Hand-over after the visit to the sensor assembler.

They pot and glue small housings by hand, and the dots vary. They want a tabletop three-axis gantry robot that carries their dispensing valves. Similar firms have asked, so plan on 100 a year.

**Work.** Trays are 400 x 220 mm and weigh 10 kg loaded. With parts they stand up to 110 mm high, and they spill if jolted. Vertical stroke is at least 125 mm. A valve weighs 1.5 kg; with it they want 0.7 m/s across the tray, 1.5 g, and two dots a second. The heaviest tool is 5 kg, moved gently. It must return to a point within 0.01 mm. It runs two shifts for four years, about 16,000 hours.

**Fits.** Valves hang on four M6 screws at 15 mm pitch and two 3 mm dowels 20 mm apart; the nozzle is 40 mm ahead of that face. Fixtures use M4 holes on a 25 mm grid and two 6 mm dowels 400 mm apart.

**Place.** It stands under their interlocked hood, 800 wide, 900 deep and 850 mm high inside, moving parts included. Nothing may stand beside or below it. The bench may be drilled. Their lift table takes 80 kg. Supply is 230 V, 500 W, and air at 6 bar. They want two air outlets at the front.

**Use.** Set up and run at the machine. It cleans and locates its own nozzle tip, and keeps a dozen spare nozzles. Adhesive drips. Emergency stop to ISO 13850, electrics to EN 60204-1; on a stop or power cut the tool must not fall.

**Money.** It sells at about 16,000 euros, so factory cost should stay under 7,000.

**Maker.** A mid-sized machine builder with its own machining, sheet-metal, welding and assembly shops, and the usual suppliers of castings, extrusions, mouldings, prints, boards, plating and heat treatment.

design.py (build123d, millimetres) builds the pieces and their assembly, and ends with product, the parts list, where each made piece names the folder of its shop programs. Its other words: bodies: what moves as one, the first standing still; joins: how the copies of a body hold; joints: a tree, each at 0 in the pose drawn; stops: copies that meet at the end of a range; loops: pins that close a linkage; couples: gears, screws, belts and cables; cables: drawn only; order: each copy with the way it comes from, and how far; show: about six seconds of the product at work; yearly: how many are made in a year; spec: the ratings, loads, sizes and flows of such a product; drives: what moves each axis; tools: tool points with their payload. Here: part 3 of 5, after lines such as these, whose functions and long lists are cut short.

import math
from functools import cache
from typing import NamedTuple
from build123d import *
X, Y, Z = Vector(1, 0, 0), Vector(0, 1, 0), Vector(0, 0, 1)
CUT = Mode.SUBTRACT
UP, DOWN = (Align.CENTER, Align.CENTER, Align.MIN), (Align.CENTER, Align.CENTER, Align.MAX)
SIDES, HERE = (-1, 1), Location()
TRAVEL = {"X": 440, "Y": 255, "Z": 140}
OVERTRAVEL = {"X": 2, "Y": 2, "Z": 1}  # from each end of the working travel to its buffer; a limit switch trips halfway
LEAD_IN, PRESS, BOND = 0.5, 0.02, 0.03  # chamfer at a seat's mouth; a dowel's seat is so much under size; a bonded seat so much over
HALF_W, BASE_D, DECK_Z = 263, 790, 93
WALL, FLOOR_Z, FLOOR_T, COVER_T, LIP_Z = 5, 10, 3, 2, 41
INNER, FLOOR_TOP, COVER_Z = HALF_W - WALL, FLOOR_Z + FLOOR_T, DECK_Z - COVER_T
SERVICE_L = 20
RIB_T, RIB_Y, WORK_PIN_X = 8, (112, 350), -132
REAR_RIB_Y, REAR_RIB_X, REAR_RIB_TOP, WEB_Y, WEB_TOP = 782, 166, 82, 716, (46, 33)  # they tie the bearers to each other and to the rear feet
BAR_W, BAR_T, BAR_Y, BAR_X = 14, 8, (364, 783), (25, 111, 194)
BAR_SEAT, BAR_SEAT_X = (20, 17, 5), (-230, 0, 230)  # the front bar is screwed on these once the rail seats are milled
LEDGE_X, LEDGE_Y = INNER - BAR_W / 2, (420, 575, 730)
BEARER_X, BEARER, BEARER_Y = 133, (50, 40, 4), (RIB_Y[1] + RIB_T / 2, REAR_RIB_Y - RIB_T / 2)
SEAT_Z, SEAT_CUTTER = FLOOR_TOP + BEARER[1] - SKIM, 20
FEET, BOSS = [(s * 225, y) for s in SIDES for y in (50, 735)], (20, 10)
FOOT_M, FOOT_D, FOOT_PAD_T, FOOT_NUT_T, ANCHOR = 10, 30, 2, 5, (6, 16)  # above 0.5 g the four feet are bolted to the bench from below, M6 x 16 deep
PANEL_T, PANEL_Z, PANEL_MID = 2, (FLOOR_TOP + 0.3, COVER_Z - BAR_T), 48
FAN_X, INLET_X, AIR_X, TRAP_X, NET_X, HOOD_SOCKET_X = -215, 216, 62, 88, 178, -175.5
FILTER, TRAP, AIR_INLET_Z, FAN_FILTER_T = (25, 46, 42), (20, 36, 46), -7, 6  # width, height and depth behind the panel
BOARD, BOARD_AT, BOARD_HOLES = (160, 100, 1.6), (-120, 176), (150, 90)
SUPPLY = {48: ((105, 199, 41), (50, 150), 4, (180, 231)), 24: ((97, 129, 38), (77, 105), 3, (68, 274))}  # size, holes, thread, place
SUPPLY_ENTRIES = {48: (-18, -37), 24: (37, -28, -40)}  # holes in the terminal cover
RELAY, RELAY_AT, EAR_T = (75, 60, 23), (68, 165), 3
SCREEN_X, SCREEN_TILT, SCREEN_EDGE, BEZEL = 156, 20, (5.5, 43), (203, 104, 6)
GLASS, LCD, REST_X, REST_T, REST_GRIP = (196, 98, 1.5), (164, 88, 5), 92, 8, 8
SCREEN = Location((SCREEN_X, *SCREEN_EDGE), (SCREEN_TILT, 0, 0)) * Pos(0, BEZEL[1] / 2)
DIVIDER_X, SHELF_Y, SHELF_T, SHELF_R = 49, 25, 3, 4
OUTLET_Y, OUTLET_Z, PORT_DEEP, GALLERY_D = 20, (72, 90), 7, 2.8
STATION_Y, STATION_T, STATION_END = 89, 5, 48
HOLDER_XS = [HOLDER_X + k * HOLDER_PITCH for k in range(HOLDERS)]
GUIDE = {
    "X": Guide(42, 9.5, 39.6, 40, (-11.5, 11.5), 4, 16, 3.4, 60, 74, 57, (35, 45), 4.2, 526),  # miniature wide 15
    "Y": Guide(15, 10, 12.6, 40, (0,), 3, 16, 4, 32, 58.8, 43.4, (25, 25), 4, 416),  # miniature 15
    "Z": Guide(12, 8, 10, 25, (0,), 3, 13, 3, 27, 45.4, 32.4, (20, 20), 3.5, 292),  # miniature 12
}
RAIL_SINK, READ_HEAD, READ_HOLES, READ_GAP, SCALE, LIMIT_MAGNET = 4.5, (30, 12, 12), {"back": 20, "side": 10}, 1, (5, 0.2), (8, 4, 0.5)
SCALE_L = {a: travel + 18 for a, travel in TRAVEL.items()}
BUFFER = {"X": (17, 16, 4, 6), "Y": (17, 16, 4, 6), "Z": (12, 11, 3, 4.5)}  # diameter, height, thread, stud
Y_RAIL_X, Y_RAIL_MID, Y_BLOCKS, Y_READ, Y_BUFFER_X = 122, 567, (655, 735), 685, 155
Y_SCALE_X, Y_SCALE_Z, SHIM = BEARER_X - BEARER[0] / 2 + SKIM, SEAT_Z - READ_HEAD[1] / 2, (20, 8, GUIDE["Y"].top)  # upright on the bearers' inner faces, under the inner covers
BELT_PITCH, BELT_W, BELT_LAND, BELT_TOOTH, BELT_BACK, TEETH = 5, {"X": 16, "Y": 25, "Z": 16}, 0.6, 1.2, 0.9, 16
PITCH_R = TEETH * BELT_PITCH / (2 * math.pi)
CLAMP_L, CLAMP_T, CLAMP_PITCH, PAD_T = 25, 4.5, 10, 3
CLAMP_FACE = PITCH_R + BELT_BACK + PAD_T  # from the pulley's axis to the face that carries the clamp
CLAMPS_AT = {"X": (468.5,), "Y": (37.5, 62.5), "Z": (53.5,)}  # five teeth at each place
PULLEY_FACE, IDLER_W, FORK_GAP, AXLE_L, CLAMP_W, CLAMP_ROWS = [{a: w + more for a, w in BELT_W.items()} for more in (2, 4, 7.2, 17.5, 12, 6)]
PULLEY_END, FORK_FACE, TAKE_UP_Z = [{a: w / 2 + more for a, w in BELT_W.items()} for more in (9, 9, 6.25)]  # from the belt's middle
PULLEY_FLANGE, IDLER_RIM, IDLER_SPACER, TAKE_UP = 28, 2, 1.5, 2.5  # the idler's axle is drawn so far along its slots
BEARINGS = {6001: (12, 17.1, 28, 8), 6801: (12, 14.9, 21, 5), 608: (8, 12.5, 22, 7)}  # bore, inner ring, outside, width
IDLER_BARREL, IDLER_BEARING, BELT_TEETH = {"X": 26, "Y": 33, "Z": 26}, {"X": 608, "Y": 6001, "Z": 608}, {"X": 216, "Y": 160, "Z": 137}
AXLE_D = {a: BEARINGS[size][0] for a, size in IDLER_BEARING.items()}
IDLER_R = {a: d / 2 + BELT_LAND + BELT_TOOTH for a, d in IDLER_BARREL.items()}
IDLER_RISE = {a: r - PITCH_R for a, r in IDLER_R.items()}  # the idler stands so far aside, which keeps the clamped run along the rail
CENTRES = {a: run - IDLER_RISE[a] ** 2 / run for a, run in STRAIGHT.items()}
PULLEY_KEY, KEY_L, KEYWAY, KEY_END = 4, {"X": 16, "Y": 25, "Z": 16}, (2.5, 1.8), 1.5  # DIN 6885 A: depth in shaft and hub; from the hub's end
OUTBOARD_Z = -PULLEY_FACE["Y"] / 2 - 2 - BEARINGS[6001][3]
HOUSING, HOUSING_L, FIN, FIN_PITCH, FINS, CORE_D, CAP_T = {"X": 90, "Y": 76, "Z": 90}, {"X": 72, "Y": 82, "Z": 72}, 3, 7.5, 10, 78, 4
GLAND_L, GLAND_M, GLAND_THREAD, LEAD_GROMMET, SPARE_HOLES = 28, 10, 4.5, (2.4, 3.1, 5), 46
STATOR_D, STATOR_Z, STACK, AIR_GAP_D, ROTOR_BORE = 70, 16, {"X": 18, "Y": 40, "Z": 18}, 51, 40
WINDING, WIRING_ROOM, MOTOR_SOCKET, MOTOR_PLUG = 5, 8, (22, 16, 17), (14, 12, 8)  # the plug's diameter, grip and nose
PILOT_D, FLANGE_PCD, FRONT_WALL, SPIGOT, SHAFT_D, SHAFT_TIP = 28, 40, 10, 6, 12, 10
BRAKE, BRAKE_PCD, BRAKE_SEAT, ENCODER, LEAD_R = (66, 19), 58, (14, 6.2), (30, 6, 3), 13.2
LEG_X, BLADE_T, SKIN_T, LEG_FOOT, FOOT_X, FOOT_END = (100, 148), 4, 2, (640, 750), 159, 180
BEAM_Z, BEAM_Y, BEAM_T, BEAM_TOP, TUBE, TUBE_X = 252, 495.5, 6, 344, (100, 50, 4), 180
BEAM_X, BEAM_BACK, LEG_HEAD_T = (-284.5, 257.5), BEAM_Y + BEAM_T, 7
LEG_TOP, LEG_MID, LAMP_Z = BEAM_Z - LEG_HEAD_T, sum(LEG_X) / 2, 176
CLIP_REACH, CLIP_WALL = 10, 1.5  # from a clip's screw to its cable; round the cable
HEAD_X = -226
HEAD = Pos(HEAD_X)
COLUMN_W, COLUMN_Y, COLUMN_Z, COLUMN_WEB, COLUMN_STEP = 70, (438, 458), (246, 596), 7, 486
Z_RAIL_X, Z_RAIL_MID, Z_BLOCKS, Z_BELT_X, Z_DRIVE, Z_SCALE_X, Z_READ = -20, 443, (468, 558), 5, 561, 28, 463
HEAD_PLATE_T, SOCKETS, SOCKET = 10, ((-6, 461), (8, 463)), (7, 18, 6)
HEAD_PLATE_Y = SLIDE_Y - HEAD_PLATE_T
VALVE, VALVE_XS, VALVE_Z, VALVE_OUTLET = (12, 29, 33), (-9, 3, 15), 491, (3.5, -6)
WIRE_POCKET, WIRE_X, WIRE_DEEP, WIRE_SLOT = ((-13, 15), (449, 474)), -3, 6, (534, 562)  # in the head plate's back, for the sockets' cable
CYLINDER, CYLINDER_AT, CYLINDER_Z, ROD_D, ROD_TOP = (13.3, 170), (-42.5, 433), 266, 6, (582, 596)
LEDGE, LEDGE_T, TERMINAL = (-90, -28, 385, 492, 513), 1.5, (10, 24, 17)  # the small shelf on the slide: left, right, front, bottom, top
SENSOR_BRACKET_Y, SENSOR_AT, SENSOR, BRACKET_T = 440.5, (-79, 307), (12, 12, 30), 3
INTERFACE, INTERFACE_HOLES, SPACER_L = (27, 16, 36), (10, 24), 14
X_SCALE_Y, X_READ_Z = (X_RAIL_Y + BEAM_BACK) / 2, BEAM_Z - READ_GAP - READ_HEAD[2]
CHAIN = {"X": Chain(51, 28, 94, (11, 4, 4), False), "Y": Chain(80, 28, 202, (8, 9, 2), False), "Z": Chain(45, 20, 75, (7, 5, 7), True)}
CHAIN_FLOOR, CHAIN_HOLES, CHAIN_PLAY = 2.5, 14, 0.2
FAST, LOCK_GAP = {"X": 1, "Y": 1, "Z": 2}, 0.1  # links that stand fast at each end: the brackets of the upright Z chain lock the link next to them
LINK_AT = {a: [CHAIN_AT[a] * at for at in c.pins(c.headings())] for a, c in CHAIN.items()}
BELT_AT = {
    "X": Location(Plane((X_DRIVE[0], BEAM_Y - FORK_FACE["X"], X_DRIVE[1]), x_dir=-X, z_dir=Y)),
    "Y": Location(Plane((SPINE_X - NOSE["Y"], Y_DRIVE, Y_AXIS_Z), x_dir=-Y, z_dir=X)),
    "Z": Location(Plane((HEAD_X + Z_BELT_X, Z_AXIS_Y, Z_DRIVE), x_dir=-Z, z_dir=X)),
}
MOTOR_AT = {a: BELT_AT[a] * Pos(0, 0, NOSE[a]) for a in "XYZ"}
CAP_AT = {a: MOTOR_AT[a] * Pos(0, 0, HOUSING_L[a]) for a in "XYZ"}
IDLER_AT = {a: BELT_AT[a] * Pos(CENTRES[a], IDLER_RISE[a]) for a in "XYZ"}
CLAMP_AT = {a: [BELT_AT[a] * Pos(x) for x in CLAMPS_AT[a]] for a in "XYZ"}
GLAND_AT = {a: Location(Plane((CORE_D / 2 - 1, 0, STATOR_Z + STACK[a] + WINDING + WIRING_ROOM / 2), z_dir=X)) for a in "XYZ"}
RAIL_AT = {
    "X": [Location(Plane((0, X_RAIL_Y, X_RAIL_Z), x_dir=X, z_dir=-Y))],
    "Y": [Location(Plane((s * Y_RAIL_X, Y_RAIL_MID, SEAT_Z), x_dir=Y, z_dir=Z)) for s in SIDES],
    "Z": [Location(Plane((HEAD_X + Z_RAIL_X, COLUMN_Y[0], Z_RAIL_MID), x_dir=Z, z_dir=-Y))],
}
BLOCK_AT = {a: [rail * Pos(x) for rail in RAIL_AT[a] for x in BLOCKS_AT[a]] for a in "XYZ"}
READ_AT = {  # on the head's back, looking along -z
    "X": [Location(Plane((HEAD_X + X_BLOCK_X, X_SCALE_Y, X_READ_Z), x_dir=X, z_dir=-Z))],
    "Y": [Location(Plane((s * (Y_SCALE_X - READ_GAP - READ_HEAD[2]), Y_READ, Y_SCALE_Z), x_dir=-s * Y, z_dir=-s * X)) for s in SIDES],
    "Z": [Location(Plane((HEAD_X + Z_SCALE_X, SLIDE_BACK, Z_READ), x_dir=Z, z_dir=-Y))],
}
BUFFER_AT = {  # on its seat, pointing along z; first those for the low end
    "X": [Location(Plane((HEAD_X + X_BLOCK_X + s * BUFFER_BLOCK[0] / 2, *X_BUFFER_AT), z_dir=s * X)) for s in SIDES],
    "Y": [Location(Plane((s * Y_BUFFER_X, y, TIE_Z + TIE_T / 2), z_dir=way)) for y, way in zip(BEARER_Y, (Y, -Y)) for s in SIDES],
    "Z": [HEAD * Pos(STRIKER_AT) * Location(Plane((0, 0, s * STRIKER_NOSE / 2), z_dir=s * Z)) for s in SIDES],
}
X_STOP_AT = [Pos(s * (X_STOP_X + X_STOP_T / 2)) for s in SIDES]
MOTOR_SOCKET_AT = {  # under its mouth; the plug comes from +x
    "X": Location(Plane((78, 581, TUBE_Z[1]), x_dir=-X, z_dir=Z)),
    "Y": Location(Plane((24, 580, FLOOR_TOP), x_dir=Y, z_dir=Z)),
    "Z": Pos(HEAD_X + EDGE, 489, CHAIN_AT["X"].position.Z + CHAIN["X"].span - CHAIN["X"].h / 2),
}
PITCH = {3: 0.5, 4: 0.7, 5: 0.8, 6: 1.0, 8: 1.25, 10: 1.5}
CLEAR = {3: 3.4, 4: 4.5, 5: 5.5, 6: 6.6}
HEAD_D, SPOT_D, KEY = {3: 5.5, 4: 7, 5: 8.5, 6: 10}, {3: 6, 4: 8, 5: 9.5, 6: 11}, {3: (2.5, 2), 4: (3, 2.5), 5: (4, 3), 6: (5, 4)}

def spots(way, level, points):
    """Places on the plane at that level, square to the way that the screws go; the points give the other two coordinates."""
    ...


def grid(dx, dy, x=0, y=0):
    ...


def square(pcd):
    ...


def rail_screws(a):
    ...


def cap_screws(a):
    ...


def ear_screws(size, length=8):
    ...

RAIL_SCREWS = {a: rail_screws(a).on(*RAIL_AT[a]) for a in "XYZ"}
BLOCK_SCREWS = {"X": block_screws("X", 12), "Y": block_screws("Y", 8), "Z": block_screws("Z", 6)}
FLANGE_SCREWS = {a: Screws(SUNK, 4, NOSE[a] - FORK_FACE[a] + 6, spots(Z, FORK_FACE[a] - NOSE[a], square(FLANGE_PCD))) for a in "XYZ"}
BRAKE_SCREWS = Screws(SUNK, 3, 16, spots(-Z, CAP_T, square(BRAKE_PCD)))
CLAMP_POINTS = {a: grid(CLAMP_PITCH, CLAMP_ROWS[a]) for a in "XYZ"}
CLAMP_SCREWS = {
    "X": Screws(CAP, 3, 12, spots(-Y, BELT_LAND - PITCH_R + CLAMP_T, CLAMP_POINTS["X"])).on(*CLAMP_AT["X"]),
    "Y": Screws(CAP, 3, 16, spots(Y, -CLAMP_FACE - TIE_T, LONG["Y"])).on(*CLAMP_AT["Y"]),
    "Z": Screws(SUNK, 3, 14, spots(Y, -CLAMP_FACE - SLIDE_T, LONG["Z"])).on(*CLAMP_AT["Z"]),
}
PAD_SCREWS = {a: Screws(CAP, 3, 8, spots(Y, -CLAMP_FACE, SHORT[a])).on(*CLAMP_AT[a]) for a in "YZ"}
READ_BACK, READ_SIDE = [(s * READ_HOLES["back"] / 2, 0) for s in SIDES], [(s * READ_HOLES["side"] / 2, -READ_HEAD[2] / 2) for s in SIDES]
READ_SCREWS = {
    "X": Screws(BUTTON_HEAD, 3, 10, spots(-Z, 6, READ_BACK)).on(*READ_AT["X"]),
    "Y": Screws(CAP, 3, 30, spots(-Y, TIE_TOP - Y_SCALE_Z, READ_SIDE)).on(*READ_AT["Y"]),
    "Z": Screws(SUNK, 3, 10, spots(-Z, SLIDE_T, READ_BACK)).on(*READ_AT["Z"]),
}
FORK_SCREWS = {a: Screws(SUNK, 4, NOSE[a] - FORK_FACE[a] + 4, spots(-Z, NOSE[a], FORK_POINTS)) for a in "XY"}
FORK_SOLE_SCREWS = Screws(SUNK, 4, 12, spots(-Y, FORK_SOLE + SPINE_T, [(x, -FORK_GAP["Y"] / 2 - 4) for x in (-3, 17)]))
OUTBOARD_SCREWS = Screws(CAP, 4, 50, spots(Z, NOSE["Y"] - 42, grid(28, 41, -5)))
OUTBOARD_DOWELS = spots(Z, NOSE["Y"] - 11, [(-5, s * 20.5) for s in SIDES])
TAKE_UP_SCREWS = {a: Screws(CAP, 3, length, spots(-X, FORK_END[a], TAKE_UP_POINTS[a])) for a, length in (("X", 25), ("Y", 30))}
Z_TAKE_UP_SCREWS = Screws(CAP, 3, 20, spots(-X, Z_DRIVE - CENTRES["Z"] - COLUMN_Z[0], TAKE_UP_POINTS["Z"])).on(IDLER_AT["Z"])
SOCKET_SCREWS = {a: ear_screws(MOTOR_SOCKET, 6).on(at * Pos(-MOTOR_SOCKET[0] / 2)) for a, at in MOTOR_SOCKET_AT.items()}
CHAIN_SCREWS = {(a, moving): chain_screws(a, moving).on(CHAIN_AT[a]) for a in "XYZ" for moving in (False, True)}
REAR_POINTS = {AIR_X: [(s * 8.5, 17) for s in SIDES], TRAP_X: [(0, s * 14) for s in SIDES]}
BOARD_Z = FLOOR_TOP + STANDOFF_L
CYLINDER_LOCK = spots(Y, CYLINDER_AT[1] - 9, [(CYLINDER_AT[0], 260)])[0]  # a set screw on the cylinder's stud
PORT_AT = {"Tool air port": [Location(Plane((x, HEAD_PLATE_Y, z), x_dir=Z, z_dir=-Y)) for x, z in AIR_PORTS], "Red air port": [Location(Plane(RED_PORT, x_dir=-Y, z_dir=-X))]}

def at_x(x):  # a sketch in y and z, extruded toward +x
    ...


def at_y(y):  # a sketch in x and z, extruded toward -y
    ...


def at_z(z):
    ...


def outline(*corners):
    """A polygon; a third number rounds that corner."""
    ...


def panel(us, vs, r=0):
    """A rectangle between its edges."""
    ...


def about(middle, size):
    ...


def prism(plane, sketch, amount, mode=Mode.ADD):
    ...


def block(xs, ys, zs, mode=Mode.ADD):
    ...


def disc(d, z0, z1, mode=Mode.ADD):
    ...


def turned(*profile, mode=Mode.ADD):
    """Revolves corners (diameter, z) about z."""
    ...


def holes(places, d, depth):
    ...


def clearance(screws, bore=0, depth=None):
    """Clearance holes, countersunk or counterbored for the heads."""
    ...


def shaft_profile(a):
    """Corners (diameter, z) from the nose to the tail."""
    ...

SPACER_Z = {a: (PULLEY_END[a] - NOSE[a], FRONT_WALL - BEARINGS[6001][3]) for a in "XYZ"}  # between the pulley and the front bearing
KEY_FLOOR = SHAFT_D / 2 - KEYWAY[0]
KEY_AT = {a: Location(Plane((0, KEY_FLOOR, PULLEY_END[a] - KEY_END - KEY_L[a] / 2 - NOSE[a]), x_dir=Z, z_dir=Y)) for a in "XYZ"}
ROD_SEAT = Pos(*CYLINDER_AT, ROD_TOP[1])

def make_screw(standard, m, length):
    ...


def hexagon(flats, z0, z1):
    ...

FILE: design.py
def make_bearing_outer(size):
    _, ring, d, wide = BEARINGS[size]
    with BuildPart() as outer:
        turned((d, 0), (d, wide), (d - 0.3 * (d - ring), wide), (d - 0.3 * (d - ring), wide - 0.3), (ring + 0.1, wide - 0.3), (ring + 0.1, 0.3), (d - 0.3 * (d - ring), 0.3), (d - 0.3 * (d - ring), 0))
    return outer.part


def rail_section(g, play):
    w, n, h = g.w / 2 + play, g.waist / 2 + play, g.h
    side = [(w, -play), (w, 0.45 * h), (n, 0.58 * h), (n, 0.68 * h), (w, 0.8 * h), (w, h + play)]
    return outline(*side, *[(-y, z) for y, z in side[::-1]])


def make_rail(a):
    g = GUIDE[a]
    with BuildPart() as rail:
        prism(at_x(-g.length / 2), rail_section(g, 0), g.length)
        clearance(rail_screws(a), bore=RAIL_SINK)
    return rail.part


def make_guide_block(a):
    g = GUIDE[a]
    with BuildPart() as guide:
        block(about(0, g.body_l), about(0, g.block_w), (g.gap, g.top))
        block(about(0, g.block_l), about(0, g.block_w - 1), (g.gap, g.top - 0.5))  # end caps and wipers
        prism(at_x(-g.block_l / 2), rail_section(g, 0.05), g.block_l, CUT)
        holes(spots(-Z, g.top, grid(*g.holes)), g.m, g.deep)
    return guide.part


def make_buffer(a):
    d, h, m, stud = BUFFER[a]
    with BuildPart() as buffer:
        turned((0, -stud), (m, -stud), (m, 0), (0.55 * d, 0), (d, 0.3 * h, 0.2 * h), (d, 0.7 * h, 0.2 * h), (0.55 * d, h), (0, h))
    return buffer.part


def make_limit_magnet():
    with BuildPart() as magnet:
        Box(*LIMIT_MAGNET, align=UP)
    return magnet.part


def make_scale(length):
    with BuildPart() as tape:
        Box(length, *SCALE, align=UP)
    return tape.part


READ_THREADS = spots(-Z, 0, READ_BACK) + spots(-Y, READ_HEAD[1] / 2, READ_SIDE)


def make_read_head():
    with BuildPart() as head:
        Box(*READ_HEAD, align=DOWN)
        holes(READ_THREADS, 3, 8)
    return head.part


def belt_runs(a):
    """Length and radius of the clamped run, the bend round the idler, the free run and the bend round the pulley."""
    tilt = 2 * math.atan2(IDLER_RISE[a], CENTRES[a])
    return (CENTRES[a], 0), (IDLER_R[a] * (math.pi + tilt), IDLER_R[a]), (CENTRES[a], 0), (PITCH_R * (math.pi - tilt), PITCH_R)


def on_belt(a, s, h):
    """The point that lies s along the pitch line, from where the clamped run leaves the pulley, and h outside it."""
    at, s = Pos(0, -PITCH_R), s % sum(run for run, _ in belt_runs(a))
    for run, r in belt_runs(a):
        step = min(max(s, 0), run)
        at, s = at * (Pos(0, r) * Rot(0, 0, math.degrees(step / r)) * Pos(0, -r) if r else Pos(step)), s - run
    return tuple((at * Pos(0, -h)).position)[:2]


def make_belt(a):
    root, tip, first, s = -BELT_LAND, -BELT_LAND - BELT_TOOTH, CLAMPS_AT[a][0], 0
    teeth = [on_belt(a, first + k * BELT_PITCH + u, h) for k in range(BELT_TEETH[a]) for u, h in ((-1.7, root), (-1.2, tip), (1.2, tip), (1.7, root))]
    with BuildPart() as belt:
        with BuildSketch(at_z(-BELT_W[a] / 2)):
            with BuildLine():
                for run, r in belt_runs(a):
                    start, middle, end = [on_belt(a, s + k * run / 2, BELT_BACK) for k in range(3)]
                    if r:
                        ThreePointArc(start, middle, end)
                    else:
                        Line(start, end)
                    s += run
            make_face()
            Polygon(*teeth, align=None, mode=CUT)
        extrude(amount=BELT_W[a])
    return belt.part


def make_pulley(a):
    r, half, end = PITCH_R - BELT_LAND - 0.03, PULLEY_FACE[a] / 2, PULLEY_END[a]
    with BuildPart() as pulley:
        with BuildSketch(at_z(-half)):
            Circle(r)
            with PolarLocations(r, TEETH, math.degrees(CLAMPS_AT[a][0] / PITCH_R)):
                Polygon((0.3, 1.85), (-1.3, 1.2), (-1.3, -1.2), (0.3, -1.85), align=None, mode=CUT)
        extrude(amount=PULLEY_FACE[a])
        disc(PULLEY_FLANGE, -half - 1, -half)
        disc(PULLEY_FLANGE, half, half + 1)
        disc(22, half + 1, end)
        disc(SHAFT_D, -half - 1, end, CUT)
        block(about(0, PULLEY_KEY + 0.02), (0, SHAFT_D / 2 + KEYWAY[1]), (-half - 1, end), CUT)
        holes([SET_SCREW_AT[a]], 4, 8)
    return pulley.part


SET_SCREW_AT = {a: spots(-Y, KEY_FLOOR + PULLEY_KEY + 5, [(0, PULLEY_END[a] - 4)])[0] for a in "XYZ"}  # it bears on the key
KEY_TURN = {"X": HERE, "Y": Rot(0, 0, 180), "Z": HERE}  # how each shaft stands: with its set screw to the open side


def make_clamp_pad(a):
    with BuildPart() as pad:
        block(about(0, CLAMP_L), (-CLAMP_FACE, PAD_T - CLAMP_FACE), about(0, CLAMP_W[a]))
        holes(spots(Y, -CLAMP_FACE, CLAMP_POINTS[a]), CLEAR[3], PAD_T)
    return pad.part


def clamp_holes(a, level):
    return spots(Y, level, [(x + k * CLAMP_L, z) for k in range(len(CLAMPS_AT[a])) for x, z in CLAMP_POINTS[a]])


def make_belt_clamp(a):
    land, n, wide = BELT_LAND - PITCH_R, len(CLAMPS_AT[a]), BELT_W[a] + 0.4
    xs = (-CLAMP_L / 2, (n - 0.5) * CLAMP_L)
    with BuildPart() as clamp:
        block(xs, (PAD_T - CLAMP_FACE, land + CLAMP_T), about(0, CLAMP_W[a]))
        block(xs, (PAD_T - CLAMP_FACE, land), about(0, wide), CUT)
        with BuildSketch(at_z(-wide / 2)):
            with Locations([((k - 2) * BELT_PITCH, land) for k in range(5 * n)]):
                Polygon((-1.8, 0), (1.8, 0), (1.25, 1.3), (-1.25, 1.3), align=None)
        extrude(amount=wide, mode=CUT)
        if a == "X":  # it runs close up to the pulley and the idler, and its cheeks clear their flanges through the buffers' stroke
            chamfer(clamp.faces().sort_by(Axis.Y)[-1].edges().filter_by(Axis.Z), 3)
            for s, x in zip(SIDES, xs):
                for z in (-CLAMP_W[a] / 2, wide / 2):
                    prism(at_z(z), outline((x, land), (x, land + CLAMP_T), (x - s * CLAMP_T, land + CLAMP_T)), (CLAMP_W[a] - wide) / 2, CUT)
        holes(clamp_holes(a, -CLAMP_FACE), CLEAR[3] if a == "X" else 3, 12)
    return clamp.part


def make_stator(stack):
    with BuildPart() as stator:
        inside, outside = AIR_GAP_D + 2.6, STATOR_D - 4
        turned((AIR_GAP_D, 0), (inside, 0), (inside, -WINDING, 1.5), (outside, -WINDING, 1.5), (outside, 0), (STATOR_D, 0), (STATOR_D, stack), (outside, stack),
               (outside, stack + WINDING, 1.5), (inside, stack + WINDING, 1.5), (inside, stack), (AIR_GAP_D, stack))
        with Locations((0, 0, stack / 2)):
            with PolarLocations(AIR_GAP_D / 2, 18):
                Box(2.4, 1.2, stack, mode=CUT)
    return stator.part


def make_rotor(stack):
    with BuildPart() as rotor:
        disc(AIR_GAP_D - 1.2, -2, stack + 2)
        disc(ROTOR_BORE, -2, stack + 2, CUT)
        with Locations((0, 0, stack / 2)):
            with PolarLocations(AIR_GAP_D / 2 - 0.6, 20):
                Box(5, 0.5, stack + 4, mode=CUT)
    return rotor.part


def make_brake():
    with BuildPart() as brake:
        turned((22, -BRAKE[1]), (BRAKE[0], -BRAKE[1]), (BRAKE[0], -1), (BRAKE[0] - 2, 0), (22, 0))
        disc(46, 2.9 - BRAKE[1], 7.1 - BRAKE[1], CUT)
        holes(spots(-Z, 0, square(BRAKE_PCD)), 3, 7)
    return brake.part


def make_brake_disc():
    with BuildPart() as rotor:
        disc(44, 3 - BRAKE[1], 7 - BRAKE[1])
        disc(20, 1 - BRAKE[1], 11 - BRAKE[1])
        disc(BRAKE_SEAT[0], -BRAKE[1], 0, CUT)
        block((-5, 5), (BRAKE_SEAT[1] + 0.02, 8), (1 - BRAKE[1], 11 - BRAKE[1]))
    return rotor.part


def make_encoder():
    d, h, _ = ENCODER
    with BuildPart() as encoder:
        turned((0, 0), (d, 0), (d, h, 0.8), (d - 12, h), (d - 12, h - 2), (0, h - 2))
    return encoder.part


def make_gland():
    with BuildPart() as gland:
        turned((6, -GLAND_THREAD), (GLAND_M, -GLAND_THREAD), (GLAND_M, 0), (GLAND_M + 2, 0), (GLAND_M + 2, 5), (7.5, 7), (7.5, GLAND_L), (6, GLAND_L))
    return gland.part


def make_motor_socket():
    (length, w, h), (d, _, nose) = MOTOR_SOCKET, MOTOR_PLUG
    with BuildPart() as socket:
        block((-length, 0), about(0, w), (0, h))
        block(about(-length / 2, 12), about(0, w + 20), (0, EAR_T))
        holes(spots(-X, 0, [(0, h / 2)]), d - 2, nose + 0.5)
        block((-nose - 0.5, 0), about(0, 2.2), (h / 2, h / 2 + d / 2 + 0.1), CUT)  # keyway
        clearance(ear_screws(MOTOR_SOCKET).on(Pos(-length / 2)))
    return socket.part


def make_motor_plug():
    d, grip, nose = MOTOR_PLUG
    with BuildPart() as plug:
        turned((0, -nose), (d - 3, -nose), (d - 2 + 2 * PRESS, 0.5 - nose), (d - 2 + 2 * PRESS, 0), (d, 0), (d, grip, 1.5), (0, grip))
        block((0, d / 2), about(0, 2), (1 - nose, 0))  # key
    return plug.part


def make_chain_link(a, end=None):
    """From its eye at x = 0 to its pin at one pitch; it bends toward +z. An end link ("foot" or "head") is open on one side and screwed down by the other."""
    c = CHAIN[a]
    p, r, half, t, pin = c.pitch, c.h / 2, c.w / 2, c.h / 14, c.h / 3
    waist, inner = (0.3 * p, 0.7 * p), half - t - CHAIN_PLAY
    bars = SIDES if not end else [1 if end == "head" or c.fixed_inside else -1]
    with BuildSketch(mode=Mode.PRIVATE) as eye:
        Circle(r)
        Polygon((0, -r), (0.8 * p, -r), (waist[1], r), (0, r), align=None)
        with Locations((p, 0)):
            Circle(r + CHAIN_PLAY, mode=CUT)
        if end != "foot":
            Circle(pin / 2 + CHAIN_PLAY / 2, mode=CUT)
    with BuildSketch(mode=Mode.PRIVATE) as tongue:
        add(panel((waist[0], p), (-r, r)))
        with Locations((p, 0)):
            Circle(r)
        Circle(r + CHAIN_PLAY, mode=CUT)
    with BuildPart() as link:
        for s in SIDES:
            face = Plane.XZ.offset(s * (half - t / 2))
            extrude(face * eye.sketch, t / 2, both=True)
            extrude(face.offset(-s * (t + CHAIN_PLAY)) * tongue.sketch, t / 2, both=True)
            extrude(face.offset(-s * t / 2) * (eye.sketch & tongue.sketch), CHAIN_PLAY, both=True)
            with Locations(Location((p, s * (inner + half + 0.3) / 2, 0), (90, 0, 0))):
                Cylinder(pin / 2, half + 0.3 - inner)
            block(about(0.4 * p, 0.25 * p), (s * half, s * (half - 0.6)), about(0, r), CUT)
            if end and c.fixed_inside:  # two lips lock the next link
                ys, lip = (s * half, s * (inner - t)), (-r - LOCK_GAP, -r - LOCK_GAP - 1.5)
                block((0.3 * p, 1.8 * p) if end == "foot" else (-0.8 * p, 0.6 * p), ys, lip)
                block((0.3 * p, 0.6 * p), ys, (lip[1], 1 - r))
        for s in bars:
            block(waist, (t - inner, inner - t), (s * r, s * (r - CHAIN_FLOOR)))
        if end:
            holes(spots(-Z, r, [(p / 2, s * CHAIN_HOLES) for s in SIDES]), CLEAR[3], c.h)
            (root, way), s, n = (waist[1], 1) if end == "head" else (waist[0], -1), bars[0], int(inner - t) // 4
            block((root, root + 1.5 * way), (t - inner, inner - t), (s * r, s * (r - 2 * CHAIN_FLOOR)))
            for k in range(n):  # the comb that the cables are tied to
                block((root, root + 7 * way), about(8 * k - 4 * (n - 1), 4), (s * (r - CHAIN_FLOOR), s * (r - 2 * CHAIN_FLOOR)))
        if end == "foot" and not c.fixed_inside:  # it slopes down to the deck
            prism(at_y(half), outline((-c.h, -r), (-4, -r), (-4, 5 - r), (0.6 * p, r), (-c.h, r)), c.w, CUT)
    return link.part


def make_cylinder():
    d, length = CYLINDER
    with BuildPart() as body:
        turned((0, -12), (8, -12), (8, 0), (d + 0.7, 0), (d + 0.7, 14), (d, 14), (d, length - 30), (d + 0.7, length - 30), (d + 0.7, length), (ROD_D + 0.1, length), (ROD_D + 0.1, length - 7), (12, length - 7), (12, 4), (0, 4))
        for s in SIDES:  # spanner flats
            block((-d, d), (s * d / 2, s * d), (length - 25, length - 16), CUT)
    return body.part


def make_piston_rod():
    low, top = 9.5 + TRAVEL["Z"], ROD_TOP[1] + 4 - CYLINDER_Z
    with BuildPart() as rod:
        turned((0, low), (11.9, low), (11.9, low + 8), (ROD_D, low + 8), (ROD_D, top), (0, top))
    return rod.part


def make_valve():
    w, deep, h = VALVE
    with BuildPart() as valve:
        block(about(0, w), (-deep, 0), (0, h))
        with Locations((0, -deep / 2, h)):
            Cylinder(2.5, 18, align=UP)  # the armature's tube
        holes(spots(Y, -deep, [(0, 5)]), CLEAR[3], deep)
        holes(spots(Y, -deep, [(0, 5)]), SPOT_D[3], 4)
        holes(spots(Z, 0, [VALVE_OUTLET]), 4, 2)
    return valve.part


def make_valve_coil():
    with BuildPart() as coil:
        block(about(0, 10), (-25, -2), (VALVE[2], VALVE[2] + 24))
        block(about(0, 6), (-22, -14), (VALVE[2] + 24, VALVE[2] + 31))
        holes(spots(Z, VALVE[2], [(0, -VALVE[1] / 2)]), 5, 18)
    return coil.part


def make_tool_socket():
    w, h, proud = SOCKET
    with BuildPart() as socket:
        prism(at_y(HEAD_PLATE_T - WIRE_DEEP), panel(about(0, w - 0.2), about(0, h - 0.2), 2.2), HEAD_PLATE_T - WIRE_DEEP)
        with Locations([(s * 1.7, HEAD_PLATE_T - WIRE_DEEP + 1.5, 3.4 * k) for s in SIDES for k in range(-2, 3)]):
            Box(0.8, 3, 0.8)  # solder tails
        block(about(0, w + 2), (-proud, 0), about(0, h + 2))
        holes(spots(Y, -proud, [(s * 1.7, 3.4 * k) for s in SIDES for k in range(-2, 3)]), 2.2, 4)
    return socket.part


def make_air_port():
    """An elbow on a blind stud: a valve's tube comes in from +x, and a tool's is pushed in at the front."""
    with BuildPart() as port:
        turned((0, -4), (5, -4), (5, 0), (8, 0), (8, 9), (6.5, 9), (6.5, 11), (4, 11), (4, 4), (0, 4))
        holes(spots(-X, 4, [(0, 6)]), 4, 4)
    return port.part


def make_interface():
    w, t, h = INTERFACE
    with BuildPart() as interface:
        prism(at_y(t), outline((1.5 - w / 2, 0), (w / 2 - 1.5, 0), (w / 2 - 1.5, 0.55 * h), (w / 2, 0.7 * h), (w / 2, h), (-w / 2, h), (-w / 2, 0.7 * h), (1.5 - w / 2, 0.55 * h)), t)
        block(about(0, 14), about(t / 2, 9), (-8, 0))
        block(about(0, 17), about(t / 2, 8), (h - 6, h), CUT)  # D-sub HD 15, shell E
        holes(spots(Y, 0, [(0, z) for z in INTERFACE_HOLES]), 3, t)
    return interface.part


def make_sub_d_plug():
    w, t, h = INTERFACE
    with BuildPart() as plug:
        prism(at_y(t), outline((-w / 2, h), (w / 2, h), (w / 2, h + 11), (w / 2 - 2, h + 13), (w / 2 - 2, h + 40, 3), (2 - w / 2, h + 40, 3), (2 - w / 2, h + 13), (-w / 2, h + 11)), t)
        block(about(0, 17), about(t / 2, 8 + 2 * PRESS), (h - 5.5, h))
        with Locations((0, t / 2, h + 40)):
            Cylinder(2.6, 18, align=UP)
    return plug.part


def make_height_sensor():
    w, t, h = SENSOR
    with BuildPart() as sensor:
        block(about(0, w), (-t, 0), about(0, h))
        holes(spots(-Y, 0, [(0, s * 7) for s in SIDES]), 3, 9)
        holes(spots(Z, -h / 2, [(0, -t / 2)]), 6, 1)
        with Locations(Location((-w / 2, -t / 2, 3), (0, -90, 0))):
            Cylinder(1.2, 38, align=UP)  # its feeler
    return sensor.part


def make_terminal():
    with BuildPart() as terminal:
        Box(*TERMINAL, align=UP)
        holes(spots(Z, 0, [(0, s * 7) for s in SIDES]), 3, 9)
        holes(spots(-Z, TERMINAL[2], [(0, 5 * k - 7.5) for k in range(4)]), 3.6, 3)
    return terminal.part


def make_lamp():
    with BuildPart() as lamp:
        turned((0, -14), (6, -14), (6, -6), (6.9, -SKIN_T - 0.1), (6, -SKIN_T - 0.1), (6, 0), (7.5, 0), (7.5, 1.5, 1), (0, 1.5))
    return lamp.part


def make_levelling_foot():
    with BuildPart() as foot:
        hexagon(FOOT_D, FOOT_PAD_T, FLOOR_Z - FOOT_NUT_T)
        disc(FOOT_M, FOOT_PAD_T, 26)
        disc(ANCHOR[0], FOOT_PAD_T, FOOT_PAD_T + ANCHOR[1], CUT)
    return foot.part


def make_touchscreen():
    with BuildPart() as screen:
        prism(at_z(-GLASS[2]), panel(about(0, GLASS[0]), about(0, GLASS[1]), 6), GLASS[2])
        prism(at_z(-GLASS[2] - LCD[2]), panel(about(0, LCD[0]), about(0, LCD[1]), 4), LCD[2])
        block(about(0, 85), (-10, 40), (-GLASS[2] - LCD[2] - 10, -GLASS[2] - LCD[2]))
    return screen.part


def make_stop_button():
    with BuildPart() as button:
        turned((0, -16), (22, -16), (22, 0), (30, 0), (30, 4, 1.5), (21, 7), (21, 13), (30, 17), (30, 24, 3), (16, 26.5), (0, 26.5))
    return button.part


def make_stop_contacts():
    with BuildPart() as contacts:
        block(about(0, 24), about(0, 30), (-38, -11))
        disc(22, -16, -11, CUT)
    return contacts.part


def make_air_outlet():
    with BuildPart() as valve:
        turned((0, -4), (5, -4), (5, 0), (11, 0), (11, 29), (12.5, 29), (12.5, 32), (0, 32))
        with Locations(Location((0, 0, 15), (0, 90, 0))):
            Cylinder(5, 12, align=UP)
        prism(at_x(8.5), outline((-3.5, 12), (3.5, 12), (2, 28, 1), (-2, 28, 1)), 4)  # its lever, open
        disc(GALLERY_D, -4, 32, CUT)
        disc(4, 21, 32, CUT)
    return valve.part


def make_air_fitting():
    with BuildPart() as fitting:
        turned((GALLERY_D, -4), (5, -4), (5, 0), (8, 0), (8, 16), (4, 16), (4, 4), (GALLERY_D, 4))
    return fitting.part


def make_filter_regulator():
    w, h, deep = FILTER
    with BuildPart() as unit:
        block(about(0, w), about(0, h), (-PANEL_T - deep, -PANEL_T))
        with Locations((0, -12, -PANEL_T)):
            Cylinder(9, 14, align=UP)  # the knob, with the gauge in its face
        with Locations((0, 18, -PANEL_T)):
            Cylinder(3, 9, align=UP)  # the drain
        holes(spots(-Z, 0, [(0, -AIR_INLET_Z)]), 8, 18)
        holes(spots(-Z, 0, REAR_POINTS[AIR_X]), 3, 10)
    return unit.part


def make_purge_trap():
    w, h, deep = TRAP
    with BuildPart() as unit:
        block(about(0, w), about(0, h), (-PANEL_T - deep, -PANEL_T))
        disc(18, -PANEL_T, 12)  # the bowl's grip
        holes(spots(-Z, 0, REAR_POINTS[TRAP_X]), 3, 10)
    return unit.part


def make_bulkhead():
    with BuildPart() as fitting:
        disc(8, -16, 0)
        hexagon(12, 0, 4)
        disc(10, 4, 9)
        disc(6, 2, 9, CUT)
        disc(4, -16, 2, CUT)
    return fitting.part


def make_service_insert(name):
    """A barrel M8 x 1, screwed in level with the work plate and locked by a nut."""
    with BuildPart() as insert:
        disc(8, -SERVICE_L, 0)
        if name == "Purge cup":
            disc(6, -6, 0, CUT)
            disc(2.5, -SERVICE_L, 0, CUT)
            disc(4, -SERVICE_L, 8 - SERVICE_L, CUT)
        elif name == "Nozzle wiper":
            disc(6, -0.5, 0, CUT)
            block(about(0, 0.4), about(0, 6), (-5, 0), CUT)
        elif name == "Touch sensor":
            turned((5, 0), (5, -2), (6, -2), (6, 0), mode=CUT)
        else:
            disc(6, -1, 0, CUT)
    return insert.part


def make_fan():
    with BuildPart() as fan:
        prism(Plane.XY, panel(about(0, 60), about(0, 60), 4), 25)
        disc(57, 0, 25, CUT)
        disc(31, 0, 23)
        with PolarLocations(21.5, 3):
            Box(16, 3, 2.5, align=UP)
        with Locations((0, 0, 13)):
            with PolarLocations(20.5, 7):
                Box(12, 16, 1, rotation=(50, 0, 0))
        holes(spots(-Z, 25, grid(50, 50)), 4, 25)
    return fan.part


def make_fan_filter():
    """The frame; its mat isn't drawn."""
    with BuildPart() as frame:
        prism(Plane.XY, panel(about(0, 60), about(0, 60), 4), FAN_FILTER_T)
        disc(56, 0, FAN_FILTER_T, CUT)
        with Locations((0, 0, FAN_FILTER_T)):
            with PolarLocations(0, 3, angular_range=180):
                Box(58, 2, 1.5, align=DOWN)
        holes(spots(-Z, FAN_FILTER_T, grid(50, 50)), CLEAR[4], FAN_FILTER_T)
    return frame.part


def make_mains_inlet():
    with BuildPart() as inlet:
        block(about(0, 51.5), about(0, 31), (0, 3))
        prism(at_z(-24), panel(about(0, 47.1), about(0, 27.1), 2), 24)
        block(about(0, 12), about(0, 28.3), (-PANEL_T - 3, -PANEL_T - 0.1))  # its catches
        block((-21, -4), about(0, 23), (-13, 3), CUT)
        block((9, 20), about(0, 18), (3, 6.5))
        with Locations([(x, y, -24) for x in (-12, 14) for y in (-7, 7)] + [(-18, 0, -24)]):
            Box(4.8, 0.8, 8, align=DOWN)
    return inlet.part


def make_inlet_boot():
    with BuildPart() as boot:
        prism(at_z(-44), panel(about(0, 50), about(0, 30), 3.5), 37)
        prism(at_z(-42.5), panel(about(0, 47), about(0, 27), 2), 18, CUT)
        prism(at_z(-24.5), panel(about(0, 45.7), about(0, 25.7), 2), 17.5, CUT)  # it is stretched over the inlet
        holes(spots(Z, -44, [(14, 7), (-18, 0)]), 6.5, 1.5)
    return boot.part


def make_cable_clip(d):
    r = d / 2 + CLIP_WALL
    with BuildPart() as clip:
        block((-4, CLIP_REACH), about(0, 10), (0, 2))
        with BuildSketch(at_y(5)):
            with Locations((CLIP_REACH, r)):
                Circle(r)
        extrude(amount=10)
        holes(spots(Y, -5, [(CLIP_REACH, r)]), d, 10)
        holes(spots(-Z, 2, [(0, 0)]), CLEAR[3], 2)
    return clip.part


def make_supply(volts):
    (w, length, h), pitch, m, _ = SUPPLY[volts]
    with BuildPart() as supply:
        Box(w, length, h, align=UP)
        block(about(0, w - 3), (length / 2 - 17, length / 2 - 1.5), (15, h - 1.5), CUT)  # the terminals, under their cover
        holes(spots(-Z, h, [(x, length / 2 - 9) for x in SUPPLY_ENTRIES[volts]]), 8, 2)
        if volts == 48:
            holes(spots(-Y, length / 2, [(44, 20)]), 8, 2)
        holes(spots(Z, 0, grid(*pitch)), m, 6)
        with Locations((0, -12, h)):
            with GridLocations(8, 36, 9, 2):
                Box(3, 28, 1, align=DOWN, mode=CUT)
    return supply.part


def make_unit(size):
    """A boxed unit on a base with two ears, with a terminal strip on top."""
    w, length, h = size
    with BuildPart() as unit:
        Box(w, length, h, align=UP)
        Box(min(w, 24), length + 20, EAR_T, align=UP)
        clearance(ear_screws(size))
        block(about(0, w - 10), (length / 2 - 12, length / 2 - 2), (h, h + 9))
    return unit.part


def make_grommet():
    with BuildPart() as grommet:
        turned((10, 1.5), (20, 1.5, 1), (20, 0), (16, 0), (16, -LEG_HEAD_T), (18, -LEG_HEAD_T), (17, -LEG_HEAD_T - 1.5), (10, -LEG_HEAD_T - 1.5))
    return grommet.part

def make_earth_lug():
    with BuildPart() as lug:
        disc(8, 0, 0.8)
        block((-2, 2), (0, 9), (0, 0.8))
        block((-2, 2), (9, 16), (0, 4))
        disc(4.3, 0, 0.8, CUT)
    return lug.part


# ---- What stands where: each piece's entry in the parts list, and the body and place of each copy
PIECES, COPIES = {}, {}
CARRIER = {"Y": "base", "X": "bridge", "Z": "carriage"}
CARRIED = {"Y": "bridge", "X": "carriage", "Z": "slide"}
LINK_BODY = {a: [CARRIER[a]] * n + [f"{a} chain link {k}" for k in range(n, len(LINK_AT[a]) - n)] + [CARRIED[a]] * n for a, n in FAST.items()}
STEEL, ALLOY, SHEET_ALLOY = "mild steel S235", "aluminium 6061-T6", "aluminium 5052-H32"
NICKEL, BRIGHT, BLACK = "#b4b2ab satin nickel", "#c8c8c8 bright nickel", "#1c1c1c anodised"


def put(name, body, *places):
    COPIES.setdefault(name, []).extend((body, at) for at in places or [HERE])


def made(name, material, finish, body=None, *places):
    PIECES[name] = {"folder": name.lower().replace(" ", "_"), "material": material, "finish": finish}
    if body:
        put(name, body, *places)


def bought(name, what, material, finish, body=None, *places, **more):
    PIECES[name] = {"bought": what, "material": material, "finish": finish, **more}
    if body:
        put(name, body, *places)


def standard(name, what, body=None, *places):
    PIECES[name] = {"bought": what, "finish": "steel"}
    if body:
        put(name, body, *places)


def screwed(name, body, screws):
    standard(name, f"{screws.standard} M{screws.m}x{screws.length:g}", body, *screws.at)
    SCREW_OF[name] = screws[:3]


def threads(places, d, depth, male=False, pitch=None):
    return [{"male": male, "d": d, "pitch": pitch or PITCH[d], "from": list(at.position), "to": list((at * Pos(0, 0, -depth)).position)} for at in places]


def each(name, body=None):
    return [f"{name}-{k + 1}" for k, (on, _) in enumerate(COPIES[name]) if body in (None, on)]


def sized(a, name):
    """The Y drive has wider pieces for its wider belt."""
    return f"Wide {name.lower()}" if a == "Y" else name


def copies(name, piece=None):
    piece = piece or make_screw(*SCREW_OF[name])
    return [at * piece for _, at in COPIES[name]]


SCREW_OF = {}
HANDS = {"Left": -1, "Right": 1}
for name, places in {
    "Floor": [HERE], "Left wall": [Pos(WALL / 2 - HALF_W)], "Right wall": [Pos(HALF_W - WALL / 2)], "Front wall": [HERE], "Cross rib": [Pos(0, y) for y in RIB_Y],
    "Cover bar": [Pos(0, y, COVER_Z) for y in BAR_Y], "Side ledge": [Pos(s * LEDGE_X, 0, COVER_Z) for s in SIDES], "Left bearer": [Pos(-BEARER_X)], "Right bearer": [Pos(BEARER_X)],
    "Foot boss": [Pos(*at, FLOOR_TOP) for at in FEET], "Divider": [Pos(DIVIDER_X + WALL / 2)], "Screen rest": [Pos(SCREEN_X + s * REST_X) for s in SIDES], "Station shelf": [HERE],
    "Work plate": [HERE], "Left inner cover": [HERE], "Right inner cover": [HERE], "Left outer cover": [HERE], "Right outer cover": [HERE], "Rear panel": [HERE], "Spine": [HERE], "Nut strip": [HERE],
    "Rear rib": [HERE], "Outer web": [Pos(0, WEB_Y) * Rot(0, 0, turn) for turn in (180, 0)], "Bar seat": [Pos(x, BAR_Y[0], COVER_Z - BAR_T) for x in BAR_SEAT_X],
}.items():
    made(name, STEEL, NICKEL, "base", *places)
made("Tray", SHEET_ALLOY, "aluminium", "base")
made("Controller", "FR4", "green plastic", "base", Pos(*BOARD_AT, BOARD_Z))
made("Bezel", ALLOY, "aluminium", "base", SCREEN)
made("Stop block", ALLOY, BLACK, "base")
made("Stop spacer", SHEET_ALLOY, "#8c8c8c anodised", "base")
made("Stop plate", SHEET_ALLOY, "aluminium", "base")
made("Nozzle rack", ALLOY, "#707070 anodised", "base")
made("Gate seal", "rubber NBR", "black rubber", "base")
made("Station plate", ALLOY, "aluminium", "base")
made("Station bar", SHEET_ALLOY, BLACK, "base")
made("Holder", "PA12", "#8a2428 plastic", "base", *[Pos(x, STATION_Y) for x in HOLDER_XS])
made("Tie plate", STEEL, NICKEL, "bridge")
made("Head shim", STEEL, NICKEL, "bridge", *[Pos(s * (Y_SCALE_X - READ_GAP - READ_HEAD[2] / 2), Y_READ, SEAT_Z) * Rot(0, 0, 90) for s in SIDES])
made("X stop", STEEL, NICKEL, "bridge", *X_STOP_AT)
made("Y bearing block", ALLOY, "aluminium", "base", BELT_AT["Y"])
for hand in HANDS:
    for part in ("blade", "flank", "front", "back"):
        made(f"{hand} leg {part}", STEEL, NICKEL, "bridge")
made("Leg head", STEEL, NICKEL, "bridge", *[Pos(s * LEG_MID) for s in SIDES])
for name in ("Beam plate", "Beam tube", "Belt cover", "Y chain bracket"):
    made(name, STEEL, NICKEL, "bridge")
made("Drive block", ALLOY, BLACK, "bridge")
for name in ("Carriage", "Buffer block", "Column", "Motor plate", "Cylinder foot", "Sensor bracket", "X chain bracket", "Z chain plate"):
    made(name, STEEL, BRIGHT, "carriage", HEAD)
for name in ("Slide", "Striker", "Terminal shelf"):
    made(name, STEEL, BRIGHT, "slide", HEAD)
for name in ("Tool plate", "Head plate", "Rod bracket"):
    made(name, ALLOY, "aluminium", "slide", HEAD)

TORQUE = {"X": (1.25, 3.5), "Y": (2.8, 7.8), "Z": (1.25, 3.5)}  # N m, rated and peak
for a, prefix, grams, pulley in (("X", "Motor", (273, 112), "aluminium 6061"), ("Y", "Y motor", (490, 225), "steel")):  # Z has the pieces of X
    what = f"frameless servo motor {STATOR_D} x {STACK[a]}, 48 V 8.2 A, {TORQUE[a][0]} N m, {TORQUE[a][1]} N m peak"
    made(f"{prefix} housing", ALLOY, BLACK)
    PIECES[f"{prefix} housing"]["threads"] = threads([GLAND_AT[a]], GLAND_M, 3, pitch=1)
    bought(f"{prefix} stator", what, "laminated silicon steel and copper", "copper", grams=grams[0])
    bought(f"{prefix} rotor", what, "steel ring with neodymium magnets", "nickel", grams=grams[1])
    made(sized(a, "Idler"), ALLOY, "aluminium")
    made(sized(a, "Idler axle"), "steel C45", "ground steel")
    made(sized(a, "Idler block"), *((ALLOY, "aluminium") if a == "X" else (STEEL, NICKEL)))
    bought(sized(a, "Pulley"), f"timing pulley AT5, {TEETH} teeth, {BELT_W[a]} mm belt, bore {SHAFT_D}, keyway", pulley, pulley.split()[0], threads=threads([SET_SCREW_AT[a] * Pos(0, 0, -1.6)], 4, 3.1))
    bought(sized(a, "Pulley key"), f"parallel key DIN6885 A {PULLEY_KEY} x {PULLEY_KEY} x {KEY_L[a]}, steel C45", "steel C45", "bright steel")
    bought(sized(a, "Clamp pad"), f"base plate of a belt clamp AT5, {BELT_W[a]} wide", "aluminium 6061", "aluminium")
    bought(sized(a, "Idler spacer"), f"shim ring {AXLE_D[a]} x {AXLE_D[a] + 4} x {IDLER_SPACER}", "steel", "steel")
    bought(sized(a, "Pulley spacer"), f"spacer ring {SHAFT_D} x 16 x {SPACER_Z[a][1] - SPACER_Z[a][0]:g}", "steel", "steel")
for name, size in (("Front bearing", 6001), ("Rear bearing", 6801), ("Outboard bearing", 6001), ("Idler bearing", IDLER_BEARING["X"]), ("Wide idler bearing", IDLER_BEARING["Y"])):
    standard(f"{name} inner", f"BEARING {size}")
    standard(f"{name} outer", f"BEARING {size}")
standard("Encoder magnet", "MAGNET 6x3")
standard("Pulley screw", "ISO4026 M4x5")
bought("Motor encoder", "on-axis absolute magnetic encoder 30 x 6, 14 bit, 5 V, RS-485", "aluminium", "aluminium", grams=9)
bought("Motor gland", "cable gland M10 x 1 with bend guard, cable 6", "brass", "nickel", threads=threads([HERE], GLAND_M, GLAND_THREAD, True, 1))
COUPLER = "keyed hybrid motor connector, push-pull, 3 x 12 A (30 A for 5 s) and 6 x 2 A"
bought("Motor socket", f"{COUPLER}: socket with ears", "PA6-GF30", "black plastic")
bought("Motor plug", f"{COUPLER}: plug", "PA6-GF30", "black plastic")
bought("Lead grommet", "grommet sleeve 2.4 x 3.1 x 5", "silicone rubber", "black rubber")
bought("X belt clamp", "belt clamp plate AT5, 16 wide, 5 teeth", "steel", "steel")
for a in "YZ":
    bought(f"{a} belt clamp", f"belt clamp plate AT5, {BELT_W[a]} wide, {5 * len(CLAMPS_AT[a])} teeth, tapped M3", "steel", "steel", threads=threads(clamp_holes(a, PAD_T - CLAMP_FACE), 3, 6))
for name, a, rating in (("Buffer", "X", "7 stroke, 9 J"), ("Z buffer", "Z", "5 stroke, 3 J")):
    d, h, m, stud = BUFFER[a]
    bought(name, f"elastomer profile damper {d} x {h} on a steel stud M{m}, {rating}", "TPE", "#b9b9b4 plastic", threads=threads([HERE], m, stud, True))
bought("Read head", "optical linear encoder read head, 0.5 um, RS-422, 5 V, with reference pulse and two magnetic limit switches", "aluminium", "black plastic", grams=12, threads=threads(READ_THREADS, 3, 8))
bought("Limit magnet", "self-adhesive magnet 8 x 4 x 0.5 for a read head's limit switch", "steel", "#555555 paint")
SCALE_AT = {
    "X": [Location(Plane((0, X_SCALE_Y, BEAM_Z), x_dir=X, z_dir=-Z))],
    "Y": [Location(Plane((s * Y_SCALE_X, Y_READ - TRAVEL["Y"] / 2, Y_SCALE_Z), x_dir=Y, z_dir=-s * X)) for s in SIDES],
    "Z": [Location(Plane((HEAD_X + Z_SCALE_X, COLUMN_Y[0], Z_READ - TRAVEL["Z"] / 2), x_dir=Z, z_dir=-Y))],
}
RAIL_NAME = {"X": "miniature wide 15, long, 526 long, 8.9 kN, plated", "Y": "miniature 15, long, 416 long, 6.37 kN", "Z": "miniature 12, long, 292 long, 3.72 kN"}
for a in "XYZ":
    fixed, moving, rotor, idler, g, c = CARRIER[a], CARRIED[a], f"{a} rotor", f"{a} idler", GUIDE[a], CHAIN[a]
    motor, cap, prefix = MOTOR_AT[a], CAP_AT[a], "Y motor" if a == "Y" else "Motor"
    bought(f"{a} rail", f"profile rail and carriage {RAIL_NAME[a]}", "bearing steel", "#cfcfcf satin nickel" if a == "X" else "ground steel", fixed, *RAIL_AT[a])
    bought(f"{a} block", f"profile rail and carriage {RAIL_NAME[a]}", "bearing steel", "ground steel", moving, *BLOCK_AT[a], threads=threads(spots(-Z, g.top, grid(*g.holes)), g.m, g.deep))
    bought(f"{a} scale", f"self-adhesive steel tape scale, 20 um lines, with reference mark, {SCALE_L[a]} long", "stainless steel 304", "brass", fixed, *SCALE_AT[a])
    bought(f"{a} belt", f"timing belt AT5, {BELT_W[a]} wide, endless, {BELT_TEETH[a] * BELT_PITCH} long, polyurethane with steel cords", "TPU", "#3c3c3c plastic", fixed, BELT_AT[a], flexible=True)
    for part, body, at in zip(["foot", *["link"] * (sum(c.links) - 2), "head"], LINK_BODY[a], LINK_AT[a]):
        bought(f"{a} chain {part}", f"energy chain {c.w} x {c.h}, pitch {c.pitch:.1f}: {'locking ' * (c.fixed_inside and part != 'link')}{part}", "PA6", "#2e2e2e plastic", body, at)
    screwed(f"{a} rail screw", fixed, RAIL_SCREWS[a])
    screwed(f"{a} block screw", moving, BLOCK_SCREWS[a])
    screwed(f"{a} clamp screw", moving, CLAMP_SCREWS[a])
    screwed(f"{a} head screw", moving, READ_SCREWS[a])
    screwed(f"{a} flange screw", fixed, FLANGE_SCREWS[a].on(motor))
    screwed("Cap screw", fixed, cap_screws(a).on(cap))
    screwed("Chain foot screw", fixed, CHAIN_SCREWS[a, False])
    screwed("Chain head screw", moving, CHAIN_SCREWS[a, True])
    screwed("Socket screw", fixed, SOCKET_SCREWS[a])
    put("Motor socket", fixed, MOTOR_SOCKET_AT[a])
    put("Motor plug", fixed, MOTOR_SOCKET_AT[a] * Location(Plane((0, 0, MOTOR_SOCKET[2] / 2), x_dir=Z, z_dir=X)))
    put("Z buffer" if a == "Z" else "Buffer", fixed if a == "Y" else moving, *BUFFER_AT[a])
    put("Limit magnet", fixed, *[SCALE_AT[a][0] * Pos(s * (SCALE_L[a] + LIMIT_MAGNET[0] + OVERTRAVEL[a] - 1) / 2) for s in SIDES])
    put("Read head", moving, *READ_AT[a])
    put(sized(a, "Clamp pad"), moving, *CLAMP_AT[a])
    put(f"{a} belt clamp", moving, CLAMP_AT[a][0])
    made(f"{a} motor cap", ALLOY, BLACK, fixed, cap)
    made(f"{a} motor shaft", "alloy steel 42CrMo4", "steel", rotor, motor * KEY_TURN[a])
    put(f"{prefix} housing", fixed, motor)
    put(f"{prefix} stator", fixed, motor * Pos(0, 0, STATOR_Z))
    put(f"{prefix} rotor", rotor, motor * Pos(0, 0, STATOR_Z))
    for name, at in (("Front bearing", motor * Pos(0, 0, 2)), ("Rear bearing", cap * Pos(0, 0, -SPIGOT))):
        put(f"{name} outer", fixed, at)
        put(f"{name} inner", rotor, at)
    put("Encoder magnet", rotor, motor * Pos(0, 0, shaft_profile(a)[-1][1] - 1.5))
    put("Motor encoder", fixed, cap * Pos(0, 0, CAP_T - ENCODER[2]))
    put("Motor gland", fixed, motor * GLAND_AT[a])
    put("Lead grommet", fixed, cap * Pos(LEAD_R, 0, CAP_T - ENCODER[2] - LEAD_GROMMET[2]))
    put(sized(a, "Pulley key"), rotor, motor * KEY_TURN[a] * KEY_AT[a])
    put(sized(a, "Pulley"), rotor, BELT_AT[a] * KEY_TURN[a])
    put(sized(a, "Pulley spacer"), rotor, motor * Pos(0, 0, SPACER_Z[a][0]))
    put("Pulley screw", rotor, BELT_AT[a] * KEY_TURN[a] * SET_SCREW_AT[a])
    put(sized(a, "Idler"), idler, IDLER_AT[a])
    put(sized(a, "Idler axle"), fixed, IDLER_AT[a])
    put(sized(a, "Idler spacer"), fixed, *[IDLER_AT[a] * Pos(0, 0, z) for z in (-IDLER_W[a] / 2 - IDLER_SPACER, IDLER_W[a] / 2)])
    for name, body in (("Idler bearing outer", idler), ("Idler bearing inner", fixed)):
        put(sized(a, name), body, *[IDLER_AT[a] * Pos(0, 0, z) for z in (-IDLER_W[a] / 2, IDLER_W[a] / 2 - BEARINGS[IDLER_BEARING[a]][3])])
    if a != "Z":
        put(sized(a, "Idler block"), fixed, IDLER_AT[a])
        screwed(f"{a} idler block screw", fixed, FORK_SCREWS[a].on(IDLER_AT[a]))
        screwed(sized(a, "Take-up screw"), fixed, TAKE_UP_SCREWS[a].on(IDLER_AT[a]))
    if a != "X":
        screwed("Pad screw", moving, PAD_SCREWS[a])
for ring, body in (("outer", "base"), ("inner", "Y rotor")):
    put(f"Outboard bearing {ring}", body, BELT_AT["Y"] * Pos(0, 0, OUTBOARD_Z))
screwed("Bearing block screw", "base", OUTBOARD_SCREWS.on(BELT_AT["Y"]))
standard("Bearing block dowel", "ISO2338 4x18", "base", *[BELT_AT["Y"] * at * Pos(0, 0, -18) for at in OUTBOARD_DOWELS])
screwed("Fork sole screw", "base", FORK_SOLE_SCREWS.on(IDLER_AT["Y"]))
screwed("Z take-up screw", "carriage", Z_TAKE_UP_SCREWS)
BRAKE_NAME, CYLINDER_NAME, STOP_NAME, VALVE_NAME = "slim spring-applied brake 2.5 N m, 24 V 8 W, bore 14, 66 x 19", "low-friction air cylinder 12 x 150, 68 N at 6 bar", "emergency stop button 22 mm, 30 mm head, pull release, 2 NC", "stacking solenoid valve 3/2 with through supply, 24 V 1 W, 4 mm tube"
bought("Brake", BRAKE_NAME, "steel", "zinc steel", "carriage", CAP_AT["Z"] * Pos(0, 0, -SPIGOT), grams=330, threads=threads(spots(-Z, 0, square(BRAKE_PCD)), 3, 7))
bought("Brake disc", BRAKE_NAME, "aluminium", "black plastic", "Z rotor", CAP_AT["Z"] * Pos(0, 0, -SPIGOT), grams=20)
screwed("Brake screw", "carriage", BRAKE_SCREWS.on(CAP_AT["Z"]))
CYLINDER_PLACE = HEAD * Pos(*CYLINDER_AT, CYLINDER_Z)
bought("Balance cylinder", CYLINDER_NAME, "stainless steel 304", "steel", "carriage", CYLINDER_PLACE, grams=55, threads=threads([HERE], 8, 12, True))
bought("Piston rod", CYLINDER_NAME, "stainless steel 304", "chrome", "slide", CYLINDER_PLACE, grams=44, threads=threads([Pos(0, 0, ROD_TOP[1] + 4 - CYLINDER_Z)], ROD_D, 20, True))
PIECES["Rod bracket"]["threads"] = threads([ROD_SEAT], ROD_D, ROD_TOP[1] - ROD_TOP[0])
standard("Rod nut", "ISO4035 M6", "slide", HEAD * ROD_SEAT)
standard("Cylinder lock screw", "ISO4026 M4x5", "carriage", HEAD * CYLINDER_LOCK)
VALVE_PLACES = [HEAD * Pos(x, HEAD_PLATE_Y, VALVE_Z) for x in VALVE_XS]
bought("Valve", VALVE_NAME, "PA6-GF30", "#8a8a8a plastic", "slide", *VALVE_PLACES)
bought("Valve coil", VALVE_NAME, "PA6-GF30", "black plastic", "slide", *VALVE_PLACES)
for name, finish in (("Tool air port", "nickel"), ("Red air port", "#9c2a2a plastic")):
    bought(name, "push-in elbow on a blind stud M5, 4 mm tube", "brass", finish, "slide", *[HEAD * at for at in PORT_AT[name]], threads=threads([HERE], 5, 4, True))
